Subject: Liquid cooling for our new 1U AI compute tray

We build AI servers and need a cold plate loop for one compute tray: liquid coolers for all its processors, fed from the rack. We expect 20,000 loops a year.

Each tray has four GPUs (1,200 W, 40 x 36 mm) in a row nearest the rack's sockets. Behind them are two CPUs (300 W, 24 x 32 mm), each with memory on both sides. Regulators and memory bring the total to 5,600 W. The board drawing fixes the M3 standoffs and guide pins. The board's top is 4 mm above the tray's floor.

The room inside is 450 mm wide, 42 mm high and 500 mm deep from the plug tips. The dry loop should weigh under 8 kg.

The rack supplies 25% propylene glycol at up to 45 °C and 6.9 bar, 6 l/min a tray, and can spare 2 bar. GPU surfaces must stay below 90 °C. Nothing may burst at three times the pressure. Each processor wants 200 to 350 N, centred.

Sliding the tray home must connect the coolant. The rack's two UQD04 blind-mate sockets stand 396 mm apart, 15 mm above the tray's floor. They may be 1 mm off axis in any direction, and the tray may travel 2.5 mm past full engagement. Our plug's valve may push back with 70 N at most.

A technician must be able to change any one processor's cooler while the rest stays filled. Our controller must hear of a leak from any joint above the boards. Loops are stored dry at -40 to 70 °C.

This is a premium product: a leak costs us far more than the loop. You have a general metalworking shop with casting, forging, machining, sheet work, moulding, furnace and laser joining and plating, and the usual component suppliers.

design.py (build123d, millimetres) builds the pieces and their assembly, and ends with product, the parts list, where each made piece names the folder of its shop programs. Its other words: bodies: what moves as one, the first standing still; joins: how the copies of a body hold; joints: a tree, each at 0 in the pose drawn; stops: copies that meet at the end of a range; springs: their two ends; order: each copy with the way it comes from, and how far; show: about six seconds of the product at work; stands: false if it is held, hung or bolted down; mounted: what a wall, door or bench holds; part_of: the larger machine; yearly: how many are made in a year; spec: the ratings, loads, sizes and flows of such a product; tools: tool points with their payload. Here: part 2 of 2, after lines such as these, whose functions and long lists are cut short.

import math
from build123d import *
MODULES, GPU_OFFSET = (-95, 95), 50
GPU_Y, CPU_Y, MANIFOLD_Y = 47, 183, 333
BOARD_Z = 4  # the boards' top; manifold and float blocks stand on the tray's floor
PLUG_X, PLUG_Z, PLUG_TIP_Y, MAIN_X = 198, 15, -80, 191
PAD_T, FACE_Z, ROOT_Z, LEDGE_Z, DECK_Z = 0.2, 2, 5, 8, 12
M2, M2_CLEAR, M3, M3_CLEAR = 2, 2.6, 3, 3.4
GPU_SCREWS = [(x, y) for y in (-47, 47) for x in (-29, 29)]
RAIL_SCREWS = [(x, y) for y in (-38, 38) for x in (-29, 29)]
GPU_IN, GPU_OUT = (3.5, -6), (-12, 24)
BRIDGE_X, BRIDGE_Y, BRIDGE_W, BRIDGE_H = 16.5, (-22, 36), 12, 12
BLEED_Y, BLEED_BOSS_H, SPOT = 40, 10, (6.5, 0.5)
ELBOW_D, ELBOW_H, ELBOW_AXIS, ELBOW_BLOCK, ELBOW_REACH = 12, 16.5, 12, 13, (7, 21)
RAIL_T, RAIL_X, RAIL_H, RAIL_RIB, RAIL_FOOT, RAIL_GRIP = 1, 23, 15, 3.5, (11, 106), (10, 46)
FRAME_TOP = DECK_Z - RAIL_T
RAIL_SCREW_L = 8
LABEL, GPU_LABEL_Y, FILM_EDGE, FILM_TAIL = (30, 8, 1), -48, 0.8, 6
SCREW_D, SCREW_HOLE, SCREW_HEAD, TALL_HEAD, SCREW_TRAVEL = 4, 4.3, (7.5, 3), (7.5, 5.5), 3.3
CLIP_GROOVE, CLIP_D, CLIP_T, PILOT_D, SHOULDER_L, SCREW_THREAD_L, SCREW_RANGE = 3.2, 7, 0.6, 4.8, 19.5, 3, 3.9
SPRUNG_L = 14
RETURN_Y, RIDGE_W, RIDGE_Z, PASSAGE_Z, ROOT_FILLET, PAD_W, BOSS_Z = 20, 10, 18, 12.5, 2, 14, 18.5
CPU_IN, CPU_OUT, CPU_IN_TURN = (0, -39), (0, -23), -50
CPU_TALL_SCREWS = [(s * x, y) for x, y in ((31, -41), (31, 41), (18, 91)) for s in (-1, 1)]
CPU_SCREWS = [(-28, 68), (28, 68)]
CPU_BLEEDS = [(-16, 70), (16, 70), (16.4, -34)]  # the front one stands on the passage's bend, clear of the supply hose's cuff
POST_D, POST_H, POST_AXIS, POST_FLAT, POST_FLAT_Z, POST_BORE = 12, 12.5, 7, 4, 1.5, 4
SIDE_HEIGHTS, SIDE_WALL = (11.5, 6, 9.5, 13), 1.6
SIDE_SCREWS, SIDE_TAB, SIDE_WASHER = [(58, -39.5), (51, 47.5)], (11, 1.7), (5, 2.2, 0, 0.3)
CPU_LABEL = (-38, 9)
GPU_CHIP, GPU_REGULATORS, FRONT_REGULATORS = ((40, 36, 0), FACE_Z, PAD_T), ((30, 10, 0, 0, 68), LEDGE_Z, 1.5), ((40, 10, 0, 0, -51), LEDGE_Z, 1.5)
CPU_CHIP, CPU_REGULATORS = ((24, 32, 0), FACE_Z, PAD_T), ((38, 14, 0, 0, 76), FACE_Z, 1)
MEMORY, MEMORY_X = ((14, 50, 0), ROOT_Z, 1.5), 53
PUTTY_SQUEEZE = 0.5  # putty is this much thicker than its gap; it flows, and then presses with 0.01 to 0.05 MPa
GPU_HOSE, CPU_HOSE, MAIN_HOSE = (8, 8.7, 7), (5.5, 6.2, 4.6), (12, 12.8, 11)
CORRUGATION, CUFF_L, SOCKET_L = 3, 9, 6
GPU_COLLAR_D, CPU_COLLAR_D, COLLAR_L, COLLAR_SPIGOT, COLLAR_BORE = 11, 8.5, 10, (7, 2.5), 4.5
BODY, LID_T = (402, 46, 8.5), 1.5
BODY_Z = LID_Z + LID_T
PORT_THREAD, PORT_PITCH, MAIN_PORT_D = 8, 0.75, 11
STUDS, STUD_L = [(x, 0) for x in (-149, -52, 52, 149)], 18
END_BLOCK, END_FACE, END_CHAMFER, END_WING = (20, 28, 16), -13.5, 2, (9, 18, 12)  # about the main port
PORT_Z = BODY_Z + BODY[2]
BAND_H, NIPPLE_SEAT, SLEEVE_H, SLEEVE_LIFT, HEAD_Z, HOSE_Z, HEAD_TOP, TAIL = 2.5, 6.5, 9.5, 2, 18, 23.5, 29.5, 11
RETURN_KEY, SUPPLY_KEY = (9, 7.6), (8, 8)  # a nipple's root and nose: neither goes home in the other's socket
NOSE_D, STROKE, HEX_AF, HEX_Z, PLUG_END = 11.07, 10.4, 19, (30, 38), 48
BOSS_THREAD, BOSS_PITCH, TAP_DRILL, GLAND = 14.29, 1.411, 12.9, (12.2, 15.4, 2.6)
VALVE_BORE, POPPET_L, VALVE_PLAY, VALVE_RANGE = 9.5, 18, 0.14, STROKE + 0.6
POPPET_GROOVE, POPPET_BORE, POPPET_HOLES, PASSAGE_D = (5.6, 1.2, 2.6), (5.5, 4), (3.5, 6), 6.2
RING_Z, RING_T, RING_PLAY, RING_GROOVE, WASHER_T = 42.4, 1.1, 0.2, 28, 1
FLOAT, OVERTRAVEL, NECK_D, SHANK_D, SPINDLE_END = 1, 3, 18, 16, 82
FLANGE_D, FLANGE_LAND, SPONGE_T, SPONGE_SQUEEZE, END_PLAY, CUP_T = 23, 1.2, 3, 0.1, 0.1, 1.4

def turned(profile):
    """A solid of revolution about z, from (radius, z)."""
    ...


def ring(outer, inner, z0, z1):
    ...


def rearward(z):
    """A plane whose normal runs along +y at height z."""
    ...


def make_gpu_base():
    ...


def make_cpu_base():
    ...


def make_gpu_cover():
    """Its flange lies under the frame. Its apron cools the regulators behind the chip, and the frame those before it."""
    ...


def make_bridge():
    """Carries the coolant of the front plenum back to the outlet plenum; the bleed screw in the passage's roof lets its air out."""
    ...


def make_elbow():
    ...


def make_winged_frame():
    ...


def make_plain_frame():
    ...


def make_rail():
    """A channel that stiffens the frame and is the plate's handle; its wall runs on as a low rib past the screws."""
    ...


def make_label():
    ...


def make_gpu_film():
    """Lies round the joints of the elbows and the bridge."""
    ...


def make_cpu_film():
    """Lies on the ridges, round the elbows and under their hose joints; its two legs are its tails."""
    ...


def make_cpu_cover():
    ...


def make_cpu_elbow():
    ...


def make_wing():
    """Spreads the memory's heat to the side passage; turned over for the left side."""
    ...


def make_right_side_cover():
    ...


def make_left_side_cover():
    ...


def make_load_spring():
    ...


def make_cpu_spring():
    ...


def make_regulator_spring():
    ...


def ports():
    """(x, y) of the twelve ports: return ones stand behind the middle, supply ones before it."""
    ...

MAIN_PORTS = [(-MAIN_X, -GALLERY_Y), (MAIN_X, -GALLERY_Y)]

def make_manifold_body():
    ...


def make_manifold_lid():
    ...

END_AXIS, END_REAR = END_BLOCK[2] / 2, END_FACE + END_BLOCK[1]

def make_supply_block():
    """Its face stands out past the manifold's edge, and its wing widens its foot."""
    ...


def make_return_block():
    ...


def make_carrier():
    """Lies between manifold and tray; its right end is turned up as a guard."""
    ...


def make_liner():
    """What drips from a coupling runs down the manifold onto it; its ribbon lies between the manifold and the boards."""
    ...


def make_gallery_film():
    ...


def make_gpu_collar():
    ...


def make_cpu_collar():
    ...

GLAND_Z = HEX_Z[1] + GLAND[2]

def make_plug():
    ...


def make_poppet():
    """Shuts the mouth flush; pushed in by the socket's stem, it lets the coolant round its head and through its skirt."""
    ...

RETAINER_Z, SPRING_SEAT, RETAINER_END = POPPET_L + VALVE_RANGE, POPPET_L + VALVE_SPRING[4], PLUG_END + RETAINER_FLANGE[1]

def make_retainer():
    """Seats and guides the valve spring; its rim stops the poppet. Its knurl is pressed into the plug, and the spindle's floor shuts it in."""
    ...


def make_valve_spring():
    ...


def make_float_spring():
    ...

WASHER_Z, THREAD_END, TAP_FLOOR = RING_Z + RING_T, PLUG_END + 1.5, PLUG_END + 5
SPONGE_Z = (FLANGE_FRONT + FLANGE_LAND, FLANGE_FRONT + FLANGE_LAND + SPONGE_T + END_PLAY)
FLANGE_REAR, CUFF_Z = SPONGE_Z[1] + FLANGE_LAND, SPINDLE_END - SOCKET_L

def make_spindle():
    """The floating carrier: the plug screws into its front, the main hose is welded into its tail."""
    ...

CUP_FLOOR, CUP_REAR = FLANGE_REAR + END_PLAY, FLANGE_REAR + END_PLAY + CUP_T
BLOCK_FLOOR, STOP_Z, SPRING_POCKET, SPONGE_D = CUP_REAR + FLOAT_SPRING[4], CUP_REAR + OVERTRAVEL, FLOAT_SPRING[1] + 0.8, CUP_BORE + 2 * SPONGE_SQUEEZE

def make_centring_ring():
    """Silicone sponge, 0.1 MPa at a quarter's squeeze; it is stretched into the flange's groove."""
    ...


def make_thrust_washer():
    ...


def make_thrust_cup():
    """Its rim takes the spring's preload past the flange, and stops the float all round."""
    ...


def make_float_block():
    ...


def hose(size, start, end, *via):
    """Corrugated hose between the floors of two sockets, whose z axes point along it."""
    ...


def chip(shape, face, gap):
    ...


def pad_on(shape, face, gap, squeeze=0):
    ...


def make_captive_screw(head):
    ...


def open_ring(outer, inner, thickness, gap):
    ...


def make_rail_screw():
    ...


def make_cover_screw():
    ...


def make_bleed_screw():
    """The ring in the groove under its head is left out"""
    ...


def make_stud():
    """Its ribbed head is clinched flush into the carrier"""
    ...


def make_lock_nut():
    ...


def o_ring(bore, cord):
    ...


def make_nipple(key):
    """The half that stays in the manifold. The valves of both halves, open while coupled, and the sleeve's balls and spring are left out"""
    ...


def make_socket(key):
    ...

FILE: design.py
def make_sleeve():
    z0, z1 = NIPPLE_SEAT, NIPPLE_SEAT + SLEEVE_H
    return turned([(5.85, z0), (6.8, z0), (6.8, z1 - 4), (7.5, z1 - 3), (7.5, z1 - 0.5), (7, z1), (5.85, z1)])


# ---------------------------------------------------------------- where things stand

GPUS = [Pos(m + s * GPU_OFFSET, GPU_Y, BOARD_Z) for m in MODULES for s in (-1, 1)]
CPUS = [Pos(m, CPU_Y, BOARD_Z) for m in MODULES]

MANIFOLD = Pos(0, MANIFOLD_Y, BODY_Z)
PLUGS = [Pos(s * PLUG_X, PLUG_TIP_Y) * rearward(PLUG_Z).location for s in (-1, 1)]  # return, supply
END_BLOCKS = [MANIFOLD * Pos(*at, BODY[2]) for at in MAIN_PORTS]
SWIVEL = (-4, -22, 2, 2, 20, 0)  # each coupling turns toward its hose
COUPLINGS = [Pos(x, MANIFOLD_Y + y, PORT_Z) * Rot(0, 0, turn) for (x, y), turn in zip(ports(), SWIVEL * 2)]
RETURNS, SUPPLIES = COUPLINGS[::2], COUPLINGS[1::2]
COLLARS = [p * Pos(0, -TAIL, HOSE_Z) * Rot(90, 0, 0) for p in COUPLINGS]
ELBOWS = [p * Pos(*at, DECK_Z) for p in GPUS for at in (GPU_OUT, GPU_IN)]
POSTS = [p * Pos(*at, BOSS_Z) * Rot(0, 0, turn) for p in CPUS for at, turn in ((CPU_OUT, 0), (CPU_IN, CPU_IN_TURN))]
POST_COLLARS = [p * Pos(0, POST_FLAT) * rearward(POST_AXIS).location for p in POSTS]
# Points that the six hoses of a module pass, from left to right, about the module's middle. Each passes clear of the screw heads, and is slack enough for its socket to be lifted off the nipple
ROUTES = [[(-65, 150, 35), (-62.5, 235, 31.5)], [(-53.5, 150, 34), (-50, 235, 36)], [(-3.5, 210, 29.5), (0, 260, 30)],
          [(23, 178, 32), (8, 265, 36)], [(43, 165, 29.5), (46, 240, 36)], [(52, 140, 27), (62, 235, 36)]]
MAIN_BOWS = (-207, 190, 28), (208, 140, 28)  # a main hose is set 17 out of line, away from the plates; the overtravel only bends it on to 25, clear of the tray's wall and lid
# Each sprung screw: its plate, its place, and the way its clip opens
SPRUNG = [(k, p * Pos(x, y) * Rot(0, 0, -math.copysign(90, y))) for k, p in enumerate(GPUS) for x, y in GPU_SCREWS] + \
         [(4 + k, p * Pos(x, y) * Rot(0, 0, 180 * (x > 0))) for k, p in enumerate(CPUS) for x, y in CPU_SCREWS]
TALL = [(4 + k, p * Pos(x, y) * Rot(0, 0, -math.copysign(90, y))) for k, p in enumerate(CPUS) for x, y in CPU_TALL_SCREWS]


def branch_hose(k):
    floor = Pos(0, 0, COLLAR_L - SOCKET_L)
    if k in (2, 3):
        size, start = CPU_HOSE, POST_COLLARS[k - 2] * floor
    else:
        size, start = GPU_HOSE, ELBOWS[k if k < 2 else k - 2] * Pos(0, ELBOW_REACH[1] - SOCKET_L) * rearward(ELBOW_AXIS).location
    return Pos(-MODULES[0], 0) * hose(size, start, COLLARS[k] * floor, *[Vector(x + MODULES[0], y, z) for x, y, z in ROUTES[k]])


def main_hose(k):
    end = END_BLOCKS[k] * Pos(0, END_FACE + SOCKET_L, END_AXIS) * Rot(90, 0, 0)
    return hose(MAIN_HOSE, PLUGS[k] * Pos(0, 0, CUFF_Z), end, Vector(*MAIN_BOWS[k]))


def copies(piece, places, offset=Pos()):
    return [place * offset * piece for place in places]


def spread(places, points, z):
    return [place * Pos(*at, z) for place in places for at in points]


if __name__ == "__main__":
    modules, flip = [Pos(m, 0) for m in MODULES], Pos(0, 0, LEDGE_Z) * Rot(0, 180, 0)
    sprung, tall = [p for _, p in SPRUNG], [p for _, p in TALL]
    on_floor, on_cpu = [Pos(0, MANIFOLD_Y)], Pos(0, 0, LEDGE_Z)
    tabs = spread(CPUS, [(s * x, y) for s in (-1, 1) for x, y in SIDE_SCREWS], LEDGE_Z + SIDE_TAB[1])
    both_wings = [p * Pos(s * MEMORY_X, 0) for p in CPUS for s in (-1, 1)]
    sleeve, marker, id_band = make_sleeve(), ring(13, 7, HEAD_TOP, HEAD_TOP + 0.4), ring(14.5, 12.4, 0, BAND_H)
    assembly = Compound(children=[
        *copies(chip(*GPU_CHIP), GPUS),  # GPU chip
        *copies(pad_on(*GPU_CHIP), GPUS),  # GPU pad
        *copies(chip(*GPU_REGULATORS), GPUS),  # GPU regulators
        *copies(pad_on(*GPU_REGULATORS, PUTTY_SQUEEZE), GPUS),  # GPU gap pad
        *copies(chip(*FRONT_REGULATORS), GPUS),  # Front regulators
        *copies(pad_on(*FRONT_REGULATORS, PUTTY_SQUEEZE), GPUS),  # Front gap pad
        *copies(make_gpu_base(), GPUS),  # GPU base
        *copies(make_gpu_cover(), GPUS),  # GPU cover
        *copies(make_bridge(), GPUS, Pos(BRIDGE_X, 0, DECK_Z)),  # Bridge
        *copies(make_elbow(), ELBOWS),  # GPU elbow
        *copies(make_gpu_film(), GPUS),  # GPU film
        *copies(make_winged_frame(), GPUS[::2]),  # Winged frame
        *copies(make_plain_frame(), GPUS[1::2]),  # Plain frame
        *copies(make_rail(), [p * Rot(0, 0, turn) for p in GPUS for turn in (180, 0)], Pos(RAIL_X, 0, FRAME_TOP)),  # Rail
        *copies(make_rail_screw(), spread(GPUS, RAIL_SCREWS, DECK_Z)),  # Rail screw
        *copies(chip(*CPU_CHIP), CPUS),  # CPU chip
        *copies(pad_on(*CPU_CHIP), CPUS),  # CPU pad
        *copies(chip(*CPU_REGULATORS), CPUS),  # CPU regulators
        *copies(pad_on(*CPU_REGULATORS, PUTTY_SQUEEZE), CPUS),  # CPU gap pad
        *copies(chip(*MEMORY), both_wings),  # Memory
        *copies(pad_on(*MEMORY, PUTTY_SQUEEZE), both_wings),  # Memory pad
        *copies(make_cpu_base(), CPUS),  # CPU base
        *copies(make_cpu_cover(), CPUS),  # CPU cover
        *copies(make_cpu_elbow(), POSTS),  # CPU elbow
        *copies(make_cpu_film(), CPUS),  # CPU film
        *copies(make_wing(), [p * side for p in CPUS for side in (flip, Pos(0, 0, ROOT_Z))]),  # Memory wing
        *copies(make_left_side_cover(), CPUS, on_cpu),  # Left side cover
        *copies(make_right_side_cover(), CPUS, on_cpu),  # Right side cover
        *copies(ring(*SIDE_WASHER), tabs),  # Cover washer
        *copies(make_cover_screw(), tabs, Pos(0, 0, SIDE_WASHER[3])),  # Cover screw
        *copies(make_label(), spread(GPUS, [(0, GPU_LABEL_Y)], FRAME_TOP) + [p * Rot(0, 0, 90) for p in spread(CPUS, [CPU_LABEL], LEDGE_Z + SIDE_HEIGHTS[0])]),  # Label
        *copies(make_bleed_screw(), spread(GPUS, [(BRIDGE_X, BLEED_Y)], DECK_Z + BLEED_BOSS_H) + spread(CPUS, CPU_BLEEDS, RIDGE_Z - SPOT[1])),  # Bleed screw
        *copies(make_captive_screw(SCREW_HEAD), sprung),  # Captive screw
        *copies(make_captive_screw(TALL_HEAD), tall),  # Tall captive screw

        *copies(make_load_spring(), spread(GPUS, GPU_SCREWS, DECK_Z)),  # Load spring
        *copies(make_cpu_spring(), spread(CPUS, CPU_TALL_SCREWS[:4], DECK_Z)),  # CPU spring
        *copies(make_regulator_spring(), spread(CPUS, CPU_SCREWS, DECK_Z) + spread(CPUS, CPU_TALL_SCREWS[4:], DECK_Z)),  # Regulator spring
        *copies(open_ring(CLIP_D, CLIP_GROOVE, CLIP_T, 2.7), sprung + tall, Pos(0, 0, LEDGE_Z - CLIP_T)),  # Clip
        *copies(branch_hose(0), modules),  # Left return hose
        *copies(branch_hose(1), modules),  # Left supply hose
        *copies(branch_hose(2), modules),  # CPU return hose
        *copies(branch_hose(3), modules),  # CPU supply hose
        *copies(branch_hose(4), modules),  # Right return hose
        *copies(branch_hose(5), modules),  # Right supply hose
        *copies(make_gpu_collar(), [p for k, p in enumerate(COLLARS) if k % 6 not in (2, 3)]),  # GPU collar

        *copies(make_cpu_collar(), [p for k, p in enumerate(COLLARS) if k % 6 in (2, 3)] + POST_COLLARS),  # CPU collar
        *copies(make_socket(RETURN_KEY), RETURNS),  # Return socket
        *copies(make_socket(SUPPLY_KEY), SUPPLIES),  # Supply socket
        *copies(sleeve, RETURNS),  # Return sleeve
        *copies(sleeve, SUPPLIES),  # Supply sleeve
        *copies(marker, RETURNS),  # Return marker
        *copies(marker, SUPPLIES),  # Supply marker
        *copies(make_nipple(RETURN_KEY), RETURNS),  # Return nipple
        *copies(make_nipple(SUPPLY_KEY), SUPPLIES),  # Supply nipple
        *copies(id_band, RETURNS),  # Return band
        *copies(id_band, SUPPLIES),  # Supply band
        *copies(o_ring(9, 1), COUPLINGS, Pos(0, 0, 0.375)),  # Nipple seal
        MANIFOLD * make_manifold_body(),  # Manifold body-1
        MANIFOLD * make_manifold_lid(),  # Manifold lid-1
        END_BLOCKS[0] * make_return_block(),  # Return block-1
        END_BLOCKS[1] * make_supply_block(),  # Supply block-1
        MANIFOLD * Pos(0, 0, BODY[2]) * make_gallery_film(),  # Gallery film-1
        on_floor[0] * make_carrier(),  # Carrier-1
        on_floor[0] * make_liner(),  # Liner-1
        *copies(make_stud(), spread(on_floor, STUDS, 0)),  # Stud
        *copies(make_lock_nut(), spread(on_floor, STUDS, PORT_Z)),  # Nut
        Pos() * main_hose(0),  # Main return hose-1
        Pos() * main_hose(1),  # Main supply hose-1
        *copies(make_spindle(), PLUGS),  # Float spindle
        *copies(make_float_block(), PLUGS),  # Float block
        *copies(make_centring_ring(), PLUGS, Pos(0, 0, SPONGE_Z[0] + END_PLAY / 2)),  # Centring ring
        *copies(open_ring(RING_GROOVE - 0.1, 24, RING_T, 4), PLUGS, Pos(0, 0, RING_Z) * Rot(0, 0, 90)),  # Retaining ring
        *copies(make_thrust_washer(), PLUGS),  # Thrust washer
        *copies(make_thrust_cup(), PLUGS),  # Thrust cup
        *copies(make_float_spring(), PLUGS, Pos(0, 0, CUP_REAR)),  # Float spring
        *copies(make_plug(), PLUGS),  # Plug
        *copies(o_ring(12, 2), PLUGS, Pos(0, 0, HEX_Z[1] + GLAND[2] / 2)),  # Plug seal
        *copies(make_poppet(), PLUGS),  # Poppet
        *copies(o_ring(5.5, 1), PLUGS, Pos(0, 0, sum(POPPET_GROOVE[1:]) / 2)),  # Poppet seal
        *copies(make_valve_spring(), PLUGS, Pos(0, 0, POPPET_L)),  # Valve spring
        *copies(make_retainer(), PLUGS),  # Retainer
    ])


# ---------------------------------------------------------------- the product

def made(folder, material, finish, **more):
    return {"folder": folder, "material": material, "finish": finish, **more}


def bought(name, material, finish, grams, **more):
    return {"bought": name, "material": material, "finish": finish, "grams": grams, **more}


def thread(male, d, pitch, z0, z1, at=(0, 0)):
    return {"male": male, "d": d, "pitch": pitch, "from": [*at, z0], "to": [*at, z1]}


COPPER, STAINLESS, STEEL = "copper", "stainless steel 316", "stainless steel 304"  # the copper is oxygen-free, for the furnace
TAN, GREY, RED, BLUE = "#a88a52 plastic", "#a3998c nickel", "#d8232f", "#1558b0"
HOSES = ["Left return hose", "Left supply hose", "CPU return hose", "CPU supply hose", "Right return hose", "Right supply hose"]
MAINS = ["Main return hose", "Main supply hose"]
pieces = {
    "GPU chip": bought("GPU package 1200 W", "silicon", "dark grey plastic", 10, prop=True),
    "CPU chip": bought("CPU package 300 W", "silicon", "dark grey plastic", 5, prop=True),
    "GPU regulators": bought("voltage regulators 15 W", "silicon", "light grey plastic", 4, prop=True),
    "Front regulators": bought("voltage regulators 10 W", "silicon", "light grey plastic", 6, prop=True),
    "CPU regulators": bought("voltage regulators 20 W", "silicon", "light grey plastic", 2, prop=True),
    "Memory": bought("memory packages 15 W", "silicon", "dark grey plastic", 5, prop=True),
    "GPU gap pad": bought("thermal putty pad 30 x 10 x 2, 6 W/mK", "silicone", "grey rubber", 2),
    "Front gap pad": bought("thermal putty pad 40 x 10 x 2, 6 W/mK", "silicone", "grey rubber", 2),
    "CPU gap pad": bought("thermal putty pad 38 x 14 x 1.5, 6 W/mK", "silicone", "grey rubber", 2),
    "Memory pad": bought("thermal putty pad 14 x 50 x 2, 6 W/mK", "silicone", "grey rubber", 4),
    # These two melt in the first run and thin to about 0.05
    "GPU pad": bought("phase-change thermal pad 40 x 36 x 0.2, 8.5 W/mK", "silicone", "grey rubber", 1),
    "CPU pad": bought("phase-change thermal pad 24 x 32 x 0.2, 8.5 W/mK", "silicone", "grey rubber", 1),
    "GPU base": made("gpu_base", COPPER, "copper"),
    "GPU cover": made("gpu_cover", COPPER, "copper"),
    "Bridge": made("bridge", COPPER, "copper"),
    "GPU elbow": made("gpu_elbow", COPPER, "copper"),
    "GPU film": made("gpu_film", "PET", TAN, flexible=True),
    "Winged frame": made("winged_frame", "aluminium 5052-H32", GREY),
    "Plain frame": made("plain_frame", "aluminium 5052-H32", GREY),
    "Rail": made("rail", STEEL, "stainless steel"),
    "Rail screw": {"bought": f"ISO7380 M3x{RAIL_SCREW_L}", "finish": "blackened steel"},  # 0.4 N m, with thread lock
    "CPU base": made("cpu_base", COPPER, "copper"),
    "CPU cover": made("cpu_cover", COPPER, "copper"),
    "CPU elbow": made("cpu_elbow", STAINLESS, "stainless steel"),
    "CPU film": made("cpu_film", "PET", TAN, flexible=True),
    "Memory wing": made("memory_wing", COPPER, "copper"),
    "Left side cover": made("left_side_cover", "PC-ABS V0", "black plastic"),
    "Right side cover": made("right_side_cover", "PC-ABS V0", "black plastic"),
    "Cover washer": {"bought": "ISO7089 M2", "finish": "blackened steel"},
    "Cover screw": {"bought": "ISO4762 M2x5", "finish": "blackened steel"},  # 0.08 N m: it clamps plastic, in soft copper
    "Label": made("label", "PET", "white plastic"),
    "Bleed screw": bought("sealing screw M3x5, black stainless, with an EPDM ring under the head", STAINLESS, "blackened steel", 1, threads=[thread(True, M3, 0.5, 0, -5)]),
    "Captive screw": bought(f"captive shoulder screw 4 x {SHOULDER_L}, M3", STEEL, "blackened steel", 3, hosted=True),
    "Tall captive screw": bought(f"captive shoulder screw 4 x {SHOULDER_L}, M3, tall head", STEEL, "blackened steel", 4, hosted=True),
    "Load spring": made("load_spring", STEEL, "stainless steel"),
    "CPU spring": made("cpu_spring", "spring steel", "blackened steel"),
    "Regulator spring": made("regulator_spring", "spring steel", "blackened steel"),
    "Clip": {"bought": "DIN6799 3.2"},
    **{name: bought(f"corrugated 316L hose DN{4 if 'CPU' in name else 6}, 16 bar, {name[:-5].lower()} length", STAINLESS, "stainless steel",
                    10 if "CPU" in name else 22, flexible=True) for name in HOSES},
    **{name: bought("corrugated 316L hose DN10, 16 bar", STAINLESS, "stainless steel", 45, flexible=True) for name in MAINS},
    "GPU collar": made("gpu_collar", STAINLESS, "stainless steel"),
    "CPU collar": made("cpu_collar", STAINLESS, "stainless steel"),
    "Nipple seal": {"bought": "ORING 9x1", "material": "rubber EPDM"},
    "Manifold body": made("manifold_body", STEEL, "stainless steel"),
    "Manifold lid": made("manifold_lid", STEEL, "stainless steel"),
    "Return block": made("return_block", STEEL, "stainless steel"),
    "Supply block": made("supply_block", STEEL, "stainless steel"),
    "Gallery film": made("gallery_film", "PET", TAN),
    "Carrier": made("carrier", "steel DC01", "black paint"),
    "Liner": made("liner", "PET", TAN),
    "Stud": bought(f"self-clinching stud M3x{STUD_L}", STEEL, "stainless steel", 1, threads=[thread(True, M3, 0.5, 2, STUD_L)]),
    "Nut": {"bought": "ISO10511 M3", "finish": "blackened steel"},
    "Float spindle": made("float_spindle", STAINLESS, "stainless steel", threads=[thread(False, BOSS_THREAD, BOSS_PITCH, GLAND_Z, THREAD_END)]),
    "Float block": made("float_block", "aluminium 6063-T6", "nickel"),
    "Centring ring": made("centring_ring", "foam", "black rubber"),
    "Retaining ring": bought("lugless retaining ring for a 27 bore, groove 28 x 1.3, black stainless", STEEL, "blackened steel", 1, flexible=True),
    "Thrust washer": made("thrust_washer", "phosphor bronze", "nickel"),  # on both, the nickel is filled with PTFE, so that the flange slides at 0.1
    "Thrust cup": made("thrust_cup", "phosphor bronze", "nickel"),
    "Float spring": made("float_spring", STEEL, "stainless steel"),
    "Plug": made("plug", STAINLESS, "stainless steel", threads=[thread(True, BOSS_THREAD, BOSS_PITCH, GLAND_Z, PLUG_END)]),
    "Plug seal": {"bought": "ORING 12x2", "material": "rubber EPDM"},
    "Poppet": made("poppet", STAINLESS, "stainless steel"),
    "Poppet seal": {"bought": "ORING 5.5x1", "material": "rubber EPDM"},
    "Valve spring": made("valve_spring", STEEL, "stainless steel"),
    "Retainer": made("retainer", STAINLESS, "stainless steel"),
}
for way, colour, word in (("Return", RED, "red"), ("Supply", BLUE, "blue")):
    socket = f"dripless elbow quick coupling socket DN4, Cv 0.5, stainless and EPDM, {word}, keyed"
    nipple = f"dripless quick coupling nipple DN4, M8 x 0.75, stainless and EPDM, {word}, keyed"
    pieces |= {f"{way} socket": bought(socket, STAINLESS, "stainless steel", 20), f"{way} sleeve": bought(socket, STAINLESS, f"{colour} paint", 4),
               f"{way} marker": bought(socket, "PPS", f"{colour} plastic", 0.1), f"{way} band": bought(nipple, "PPS", f"{colour} plastic", 0.2),
               f"{way} nipple": bought(nipple, STAINLESS, "stainless steel", 9, threads=[thread(True, PORT_THREAD, PORT_PITCH, 0, -4)])}


def n(name, *numbers):
    """Names of copies, counted from 0."""
    return [f"{name}-{k + 1}" for k in numbers]


def join(how, one, *others):
    joins.extend([other, one, how] for other in others)


def put(names, way, travel):
    return {"put": names, "from": list(way), "travel": travel}


def slide(name, on, moves, at, axis, span, *ends, **more):
    """A sliding joint, and its stops as (where, one copy, the other)."""
    joints.append({"name": name, "type": "slide", "on": on, "moves": moves, "at": at, "axis": axis, "range": span, **more})
    stops.extend({"joint": name, "at": where, "between": pair} for where, *pair in ends)


def both(joint, value):
    return {f"{way.lower()} {joint}": value for way in WAYS}


def axis_of(place):
    return list(Plane(place).z_dir)


def spot(place, z):
    return list((place * Pos(0, 0, z)).position)


UP, DOWN, FRONT, REAR, LEFT, RIGHT = (0, 0, 1), (0, 0, -1), (0, -1, 0), (0, 1, 0), (-1, 0, 0), (1, 0, 0)
GPU_LIFT, CPU_LIFT = 45, 15
WAYS = ("Return", "Supply")
bodies, joins, joints, stops, springs, order = {"manifold": []}, [], [], [], [], []

# Manifold: body, lid and blocks are vacuum brazed in one run; the main hoses are welded in after, where the blocks stand out free
blocks, mains = ([f"{name}-1" for name in names] for names in (("Return block", "Supply block"), MAINS))
join("braze", "Manifold body-1", "Manifold lid-1", *blocks)
order += [{"group": "manifold", "steps": [put(["Manifold body-1"], UP, 20), put(["Manifold lid-1"], DOWN, 10), put(blocks, UP, 20)]}, put(["@manifold"], UP, 40), put(mains, FRONT, 8)]
for k, place in enumerate(PLUGS):
    block, float_spring, cup, spindle, sponge, washer, keeper, plug, plug_seal, poppet, seal, retainer, valve_spring = (f"{name}-{k + 1}" for name in (
        "Float block", "Float spring", "Thrust cup", "Float spindle", "Centring ring", "Thrust washer", "Retaining ring", "Plug", "Plug seal", "Poppet", "Poppet seal", "Retainer", "Valve spring"))
    way = WAYS[k].lower()
    join("weld", mains[k], blocks[k], spindle)  # laser, so that the sponge stays cool
    join("press", plug, retainer)
    join("snap", block, keeper)
    bodies |= {f"{way} cup": [cup], f"{way} spindle": [spindle, sponge, plug, plug_seal, retainer], f"{way} poppet": [poppet, seal]}
    slide(f"{way} overtravel", "manifold", f"{way} cup", spot(place, CUP_FLOOR), REAR, [0, OVERTRAVEL], (0, cup, washer), (OVERTRAVEL, cup, block), flexes=mains[k])
    # It floats as far up and down as sideways
    slide(f"{way} float", f"{way} cup", f"{way} spindle", spot(place, CUP_FLOOR), RIGHT, [-FLOAT, FLOAT], (-FLOAT, spindle, cup), (FLOAT, spindle, cup), flexes=mains[k])
    slide(f"{way} valve", f"{way} spindle", f"{way} poppet", spot(place, 0), REAR, [0, VALVE_RANGE], (0, poppet, plug), (VALVE_RANGE, poppet, retainer))
    springs += [{"copy": valve_spring, "from": [f"{way} spindle", spot(place, SPRING_SEAT)], "to": [f"{way} poppet", spot(place, POPPET_L)]},
                {"copy": float_spring, "from": ["manifold", spot(place, BLOCK_FLOOR)], "to": [f"{way} cup", spot(place, CUP_REAR)]}]
    order += [{"group": f"{way} spindle", "steps": [put([spindle], FRONT, 10), put([sponge], FRONT, 12)]},
              {"group": f"{way} float", "steps": [put([part], FRONT, 45) for part in (block, float_spring, cup, f"@{way} spindle", washer, keeper)]}, put([f"@{way} float"], FRONT, 20)]
for k in range(2):
    way = WAYS[k].lower()
    order += [{"group": f"{way} poppet", "steps": [put(n(part, k), FRONT, 10) for part in ("Poppet", "Poppet seal")]},
              {"group": f"{way} plug", "steps": [put([part], REAR, 55) for part in (*n("Plug", k), f"@{way} poppet", *n("Valve spring", k), *n("Retainer", k), *n("Plug seal", k))]},
              put([f"@{way} plug"], FRONT, 20)]
join("press", "Carrier-1", *n("Stud", *range(4)))  # clinched: the sheet flows into a groove under the head
join("glue", "Carrier-1", "Liner-1")
join("glue", "Manifold body-1", "Gallery film-1")
order += [{"group": "carrier", "steps": [put(["Carrier-1"], UP, 20), put(n("Stud", *range(4)), DOWN, 20), put(["Liner-1"], UP, 20)]}, put(["@carrier"], DOWN, 30),
          put(n("Nut", *range(4)), UP, 10), put(["Gallery film-1"], UP, 30), put(n("Nipple seal", *range(12)), UP, 10)]
order += [put(n(f"{way} nipple", k) + n(f"{way} band", k), UP, 10) for k in range(6) for way in WAYS]
HOST = [copy for name in ("GPU chip", "GPU regulators", "Front regulators", "Memory") for copy in n(name, *range(4))] + n("CPU chip", 0, 1) + n("CPU regulators", 0, 1)
order += [put(HOST, UP, 10)]  # they are the server's: the finished loop is lowered onto them

# Cold plates: each is vacuum brazed with its all-metal hoses, in a graphite nest that locates all by their outlines, and lifts off the manifold as one unit
# The CPU plates lie under the GPU hoses and go on first
short_springs = n("Load spring", *range(16)) + n("Regulator spring", *range(4))
tall_springs = [copy for j in (0, 1) for copy in n("CPU spring", *range(4 * j, 4 * j + 4)) + n("Regulator spring", 4 + 2 * j, 5 + 2 * j)]
SCREWS = [(owner, place, *n("Captive screw", k), short_springs[k]) for k, (owner, place) in enumerate(SPRUNG)]
SCREWS += [(owner, place, *n("Tall captive screw", k), tall_springs[k]) for k, (owner, place) in enumerate(TALL)]
for k in (4, 5, 0, 1, 2, 3):
    is_cpu, j = k >= 4, k % 4
    kind, module, pair = ("CPU", j, 1) if is_cpu else ("GPU", j // 2, 2 * (j % 2))
    name, branch = f"{kind} plate {j + 1}", 3 * module + pair
    cover, base, *pads = (n(f"{kind} {part}", j)[0] for part in ("cover", "base", "pad", "gap pad"))
    elbows, collars, hoses = n(f"{kind} elbow", 2 * j, 2 * j + 1), n(f"{kind} collar", 2 * j, 2 * j + 1), [n(HOSES[2 * pair + side], module)[0] for side in (0, 1)]
    label, film = n("Label", k), n(f"{kind} film", j)
    hot, cold = [put([cover], UP, 30), put([base], DOWN, 10), put(elbows, UP, 10)], [put(film, UP, 30)]
    join("braze", cover, base, *elbows)
    join("glue", cover, *film)
    joins += [[pads[0], base, "glue"], [pads[1], base if is_cpu else cover, "glue"]]  # the pads are tacky, and renewed at each swap
    if is_cpu:
        wings, sides, ends = n("Memory wing", 2 * j, 2 * j + 1), n("Left side cover", j) + n("Right side cover", j), n("CPU collar", 4 + 2 * j, 5 + 2 * j)
        hot += [put(wings[:1], LEFT, 30), put(wings[1:], RIGHT, 30)] + [put([end], axis_of(POST_COLLARS[2 * j + side]), 4) for side, end in enumerate(ends)]
        cold += [put(sides, UP, 20), *[put(n(part, *range(4 * j, 4 * j + 4)), UP, 10) for part in ("Cover washer", "Cover screw")], put(n("Bleed screw", *range(4 + 3 * j, 7 + 3 * j)), UP, 6)]
        pads += n("Memory pad", 2 * j, 2 * j + 1)
        joins += [[pad, wing, "glue"] for pad, wing in zip(pads[2:], wings)]
        join("braze", base, *wings)
        join("glue", sides[0], *label)
        joins += [[end, elbow, "braze"] for end, elbow in zip(ends, elbows)]
    else:
        frame, ends = n(("Winged frame", "Plain frame")[j % 2], module), elbows
        hot += [put(n("Bridge", j), UP, 20)]
        cold += [put(frame, UP, 30), put(n("Rail", 2 * j, 2 * j + 1), UP, 30),
                 put(n("Rail screw", *range(4 * j, 4 * j + 4)), UP, 12), put(n("Bleed screw", j), UP, 10)]
        join("braze", cover, *n("Bridge", j))
        pads += n("Front gap pad", j)
        join("glue", *frame, *label, pads[2])
    sockets = []
    for side, way in enumerate(WAYS):
        socket, sleeve_, marker_ = (n(f"{way} {part}", branch)[0] for part in ("socket", "sleeve", "marker"))
        outward, release = [-v for v in axis_of(COLLARS[2 * branch + side])], f"{way.lower()} sleeve {branch + 1}"
        hot += [put([hoses[side]], axis_of(POST_COLLARS[2 * j + side]) if is_cpu else REAR, 8), put([collars[side]], outward, 8)]
        sockets += [put([socket, sleeve_, marker_], outward, 4)]
        join("braze", hoses[side], ends[side], collars[side])
        join("weld", collars[side], socket)  # laser, so that the coupling's seals stay cool
        bodies[release] = [sleeve_]
        slide(release, name, release, spot(COUPLINGS[2 * branch + side], HEAD_Z), UP, [0, SLEEVE_LIFT], (SLEEVE_LIFT, sleeve_, socket))
    mine = [(i, *rest) for i, (owner, *rest) in enumerate(SCREWS) if owner == k]
    cold += [put(label, UP, 10), put(pads, DOWN, 10), put([spring for *_, spring in mine], UP, 20)]
    bodies[name] = [copy for step in hot + sockets + cold for copy in step["put"] if "sleeve" not in copy]
    cold += [put([screw for *_, screw, _ in mine], UP, 30)] + [put(n("Clip", i), -Plane(place).x_dir, 6) for i, place, *_ in mine]
    above = {f"lift GPU plate {2 * j + side + 1}": GPU_LIFT for side in (0, 1)} if is_cpu else {}
    # Its screws hold the plate to the board and the sleeves' balls hold its couplings; these come off one by one, since the hoses bend
    slide(f"lift {name}", "manifold", name, spot((GPUS + CPUS)[k], DECK_Z), UP, [0, CPU_LIFT if is_cpu else GPU_LIFT],
          comes_out=True, holds_by="hand", after=both(f"sleeve {branch + 1}", SLEEVE_LIFT) | above)
    for i, place, screw, spring in mine:
        bodies[f"screw {i + 1}"] = [screw, *n("Clip", i)]
        # A driver turns it, and the thread of the board's standoff draws it down
        slide(f"screw {i + 1}", name, f"screw {i + 1}", spot(place, DECK_Z), DOWN, [0, SCREW_RANGE], (0, *n("Clip", i), cover if is_cpu else frame[0]))
        springs += [{"copy": spring, "from": [name, spot(place, DECK_Z)], "to": [f"screw {i + 1}", spot(place, DECK_Z + SPRUNG_L)]}]
    order += [{"group": f"brazed {name}", "steps": hot}, {"group": name, "steps": [put([f"@brazed {name}"], UP, 40), *sockets, *cold]}, put([f"@{name}"], UP, 45)]

moves = [(both("sleeve 6", SLEEVE_LIFT), 0.4), ({"lift GPU plate 4": GPU_LIFT}, 1.1), ({"lift GPU plate 4": 0}, 1.1), (both("sleeve 6", 0), 0.3),
         ({f"screw {i + 1}": SCREW_TRAVEL for i in range(len(SCREWS))}, 0.8),
         (both("float", FLOAT), 0.3), (both("float", -FLOAT), 0.4), (both("float", 0), 0.3), (both("valve", STROKE), 0.8), (both("overtravel", OVERTRAVEL), 0.5)]
product = {
    "name": "Server cold plate loop", "yearly": 20000, "part_of": "AI server compute tray",
    "stands": False, "mounted": ["Carrier-1", *n("Float block", 0, 1), *HOST],  # the tray holds carrier and float blocks, the boards hold the chips
    "pieces": pieces, "bodies": bodies, "joins": joins, "joints": joints, "stops": stops, "springs": springs, "order": order,
    "show": [{"move": move, "seconds": seconds} for move, seconds in moves],
    # It is shipped and stored dry, under nitrogen; filled, it is kept from frost, and a pulled plate is drained at its bleed screw
    "spec": {"watts": 5600, "celsius": [-40, 70], "mates": [["Plug-1", "UQD04 plug"]],
             "swap": {"pull": UP, "grip": "Rail-8", "release": "supply sleeve 6", "tools": True, "undo": n("Captive screw", 12, 13, 14, 15)},  # and the return sleeve
             "loop": {"of": "PG25", "lpm": 6, "bar": 6.9, "inlet": 45, "drop_bar": 1.5},
             "flows": [{"of": "PG25", "bar": 6.9, "in": spot(PLUGS[1], 0.5), "out": spot(PLUGS[0], 0.5), "open": both("valve", STROKE), "shut": both("valve", 0)}]},
}
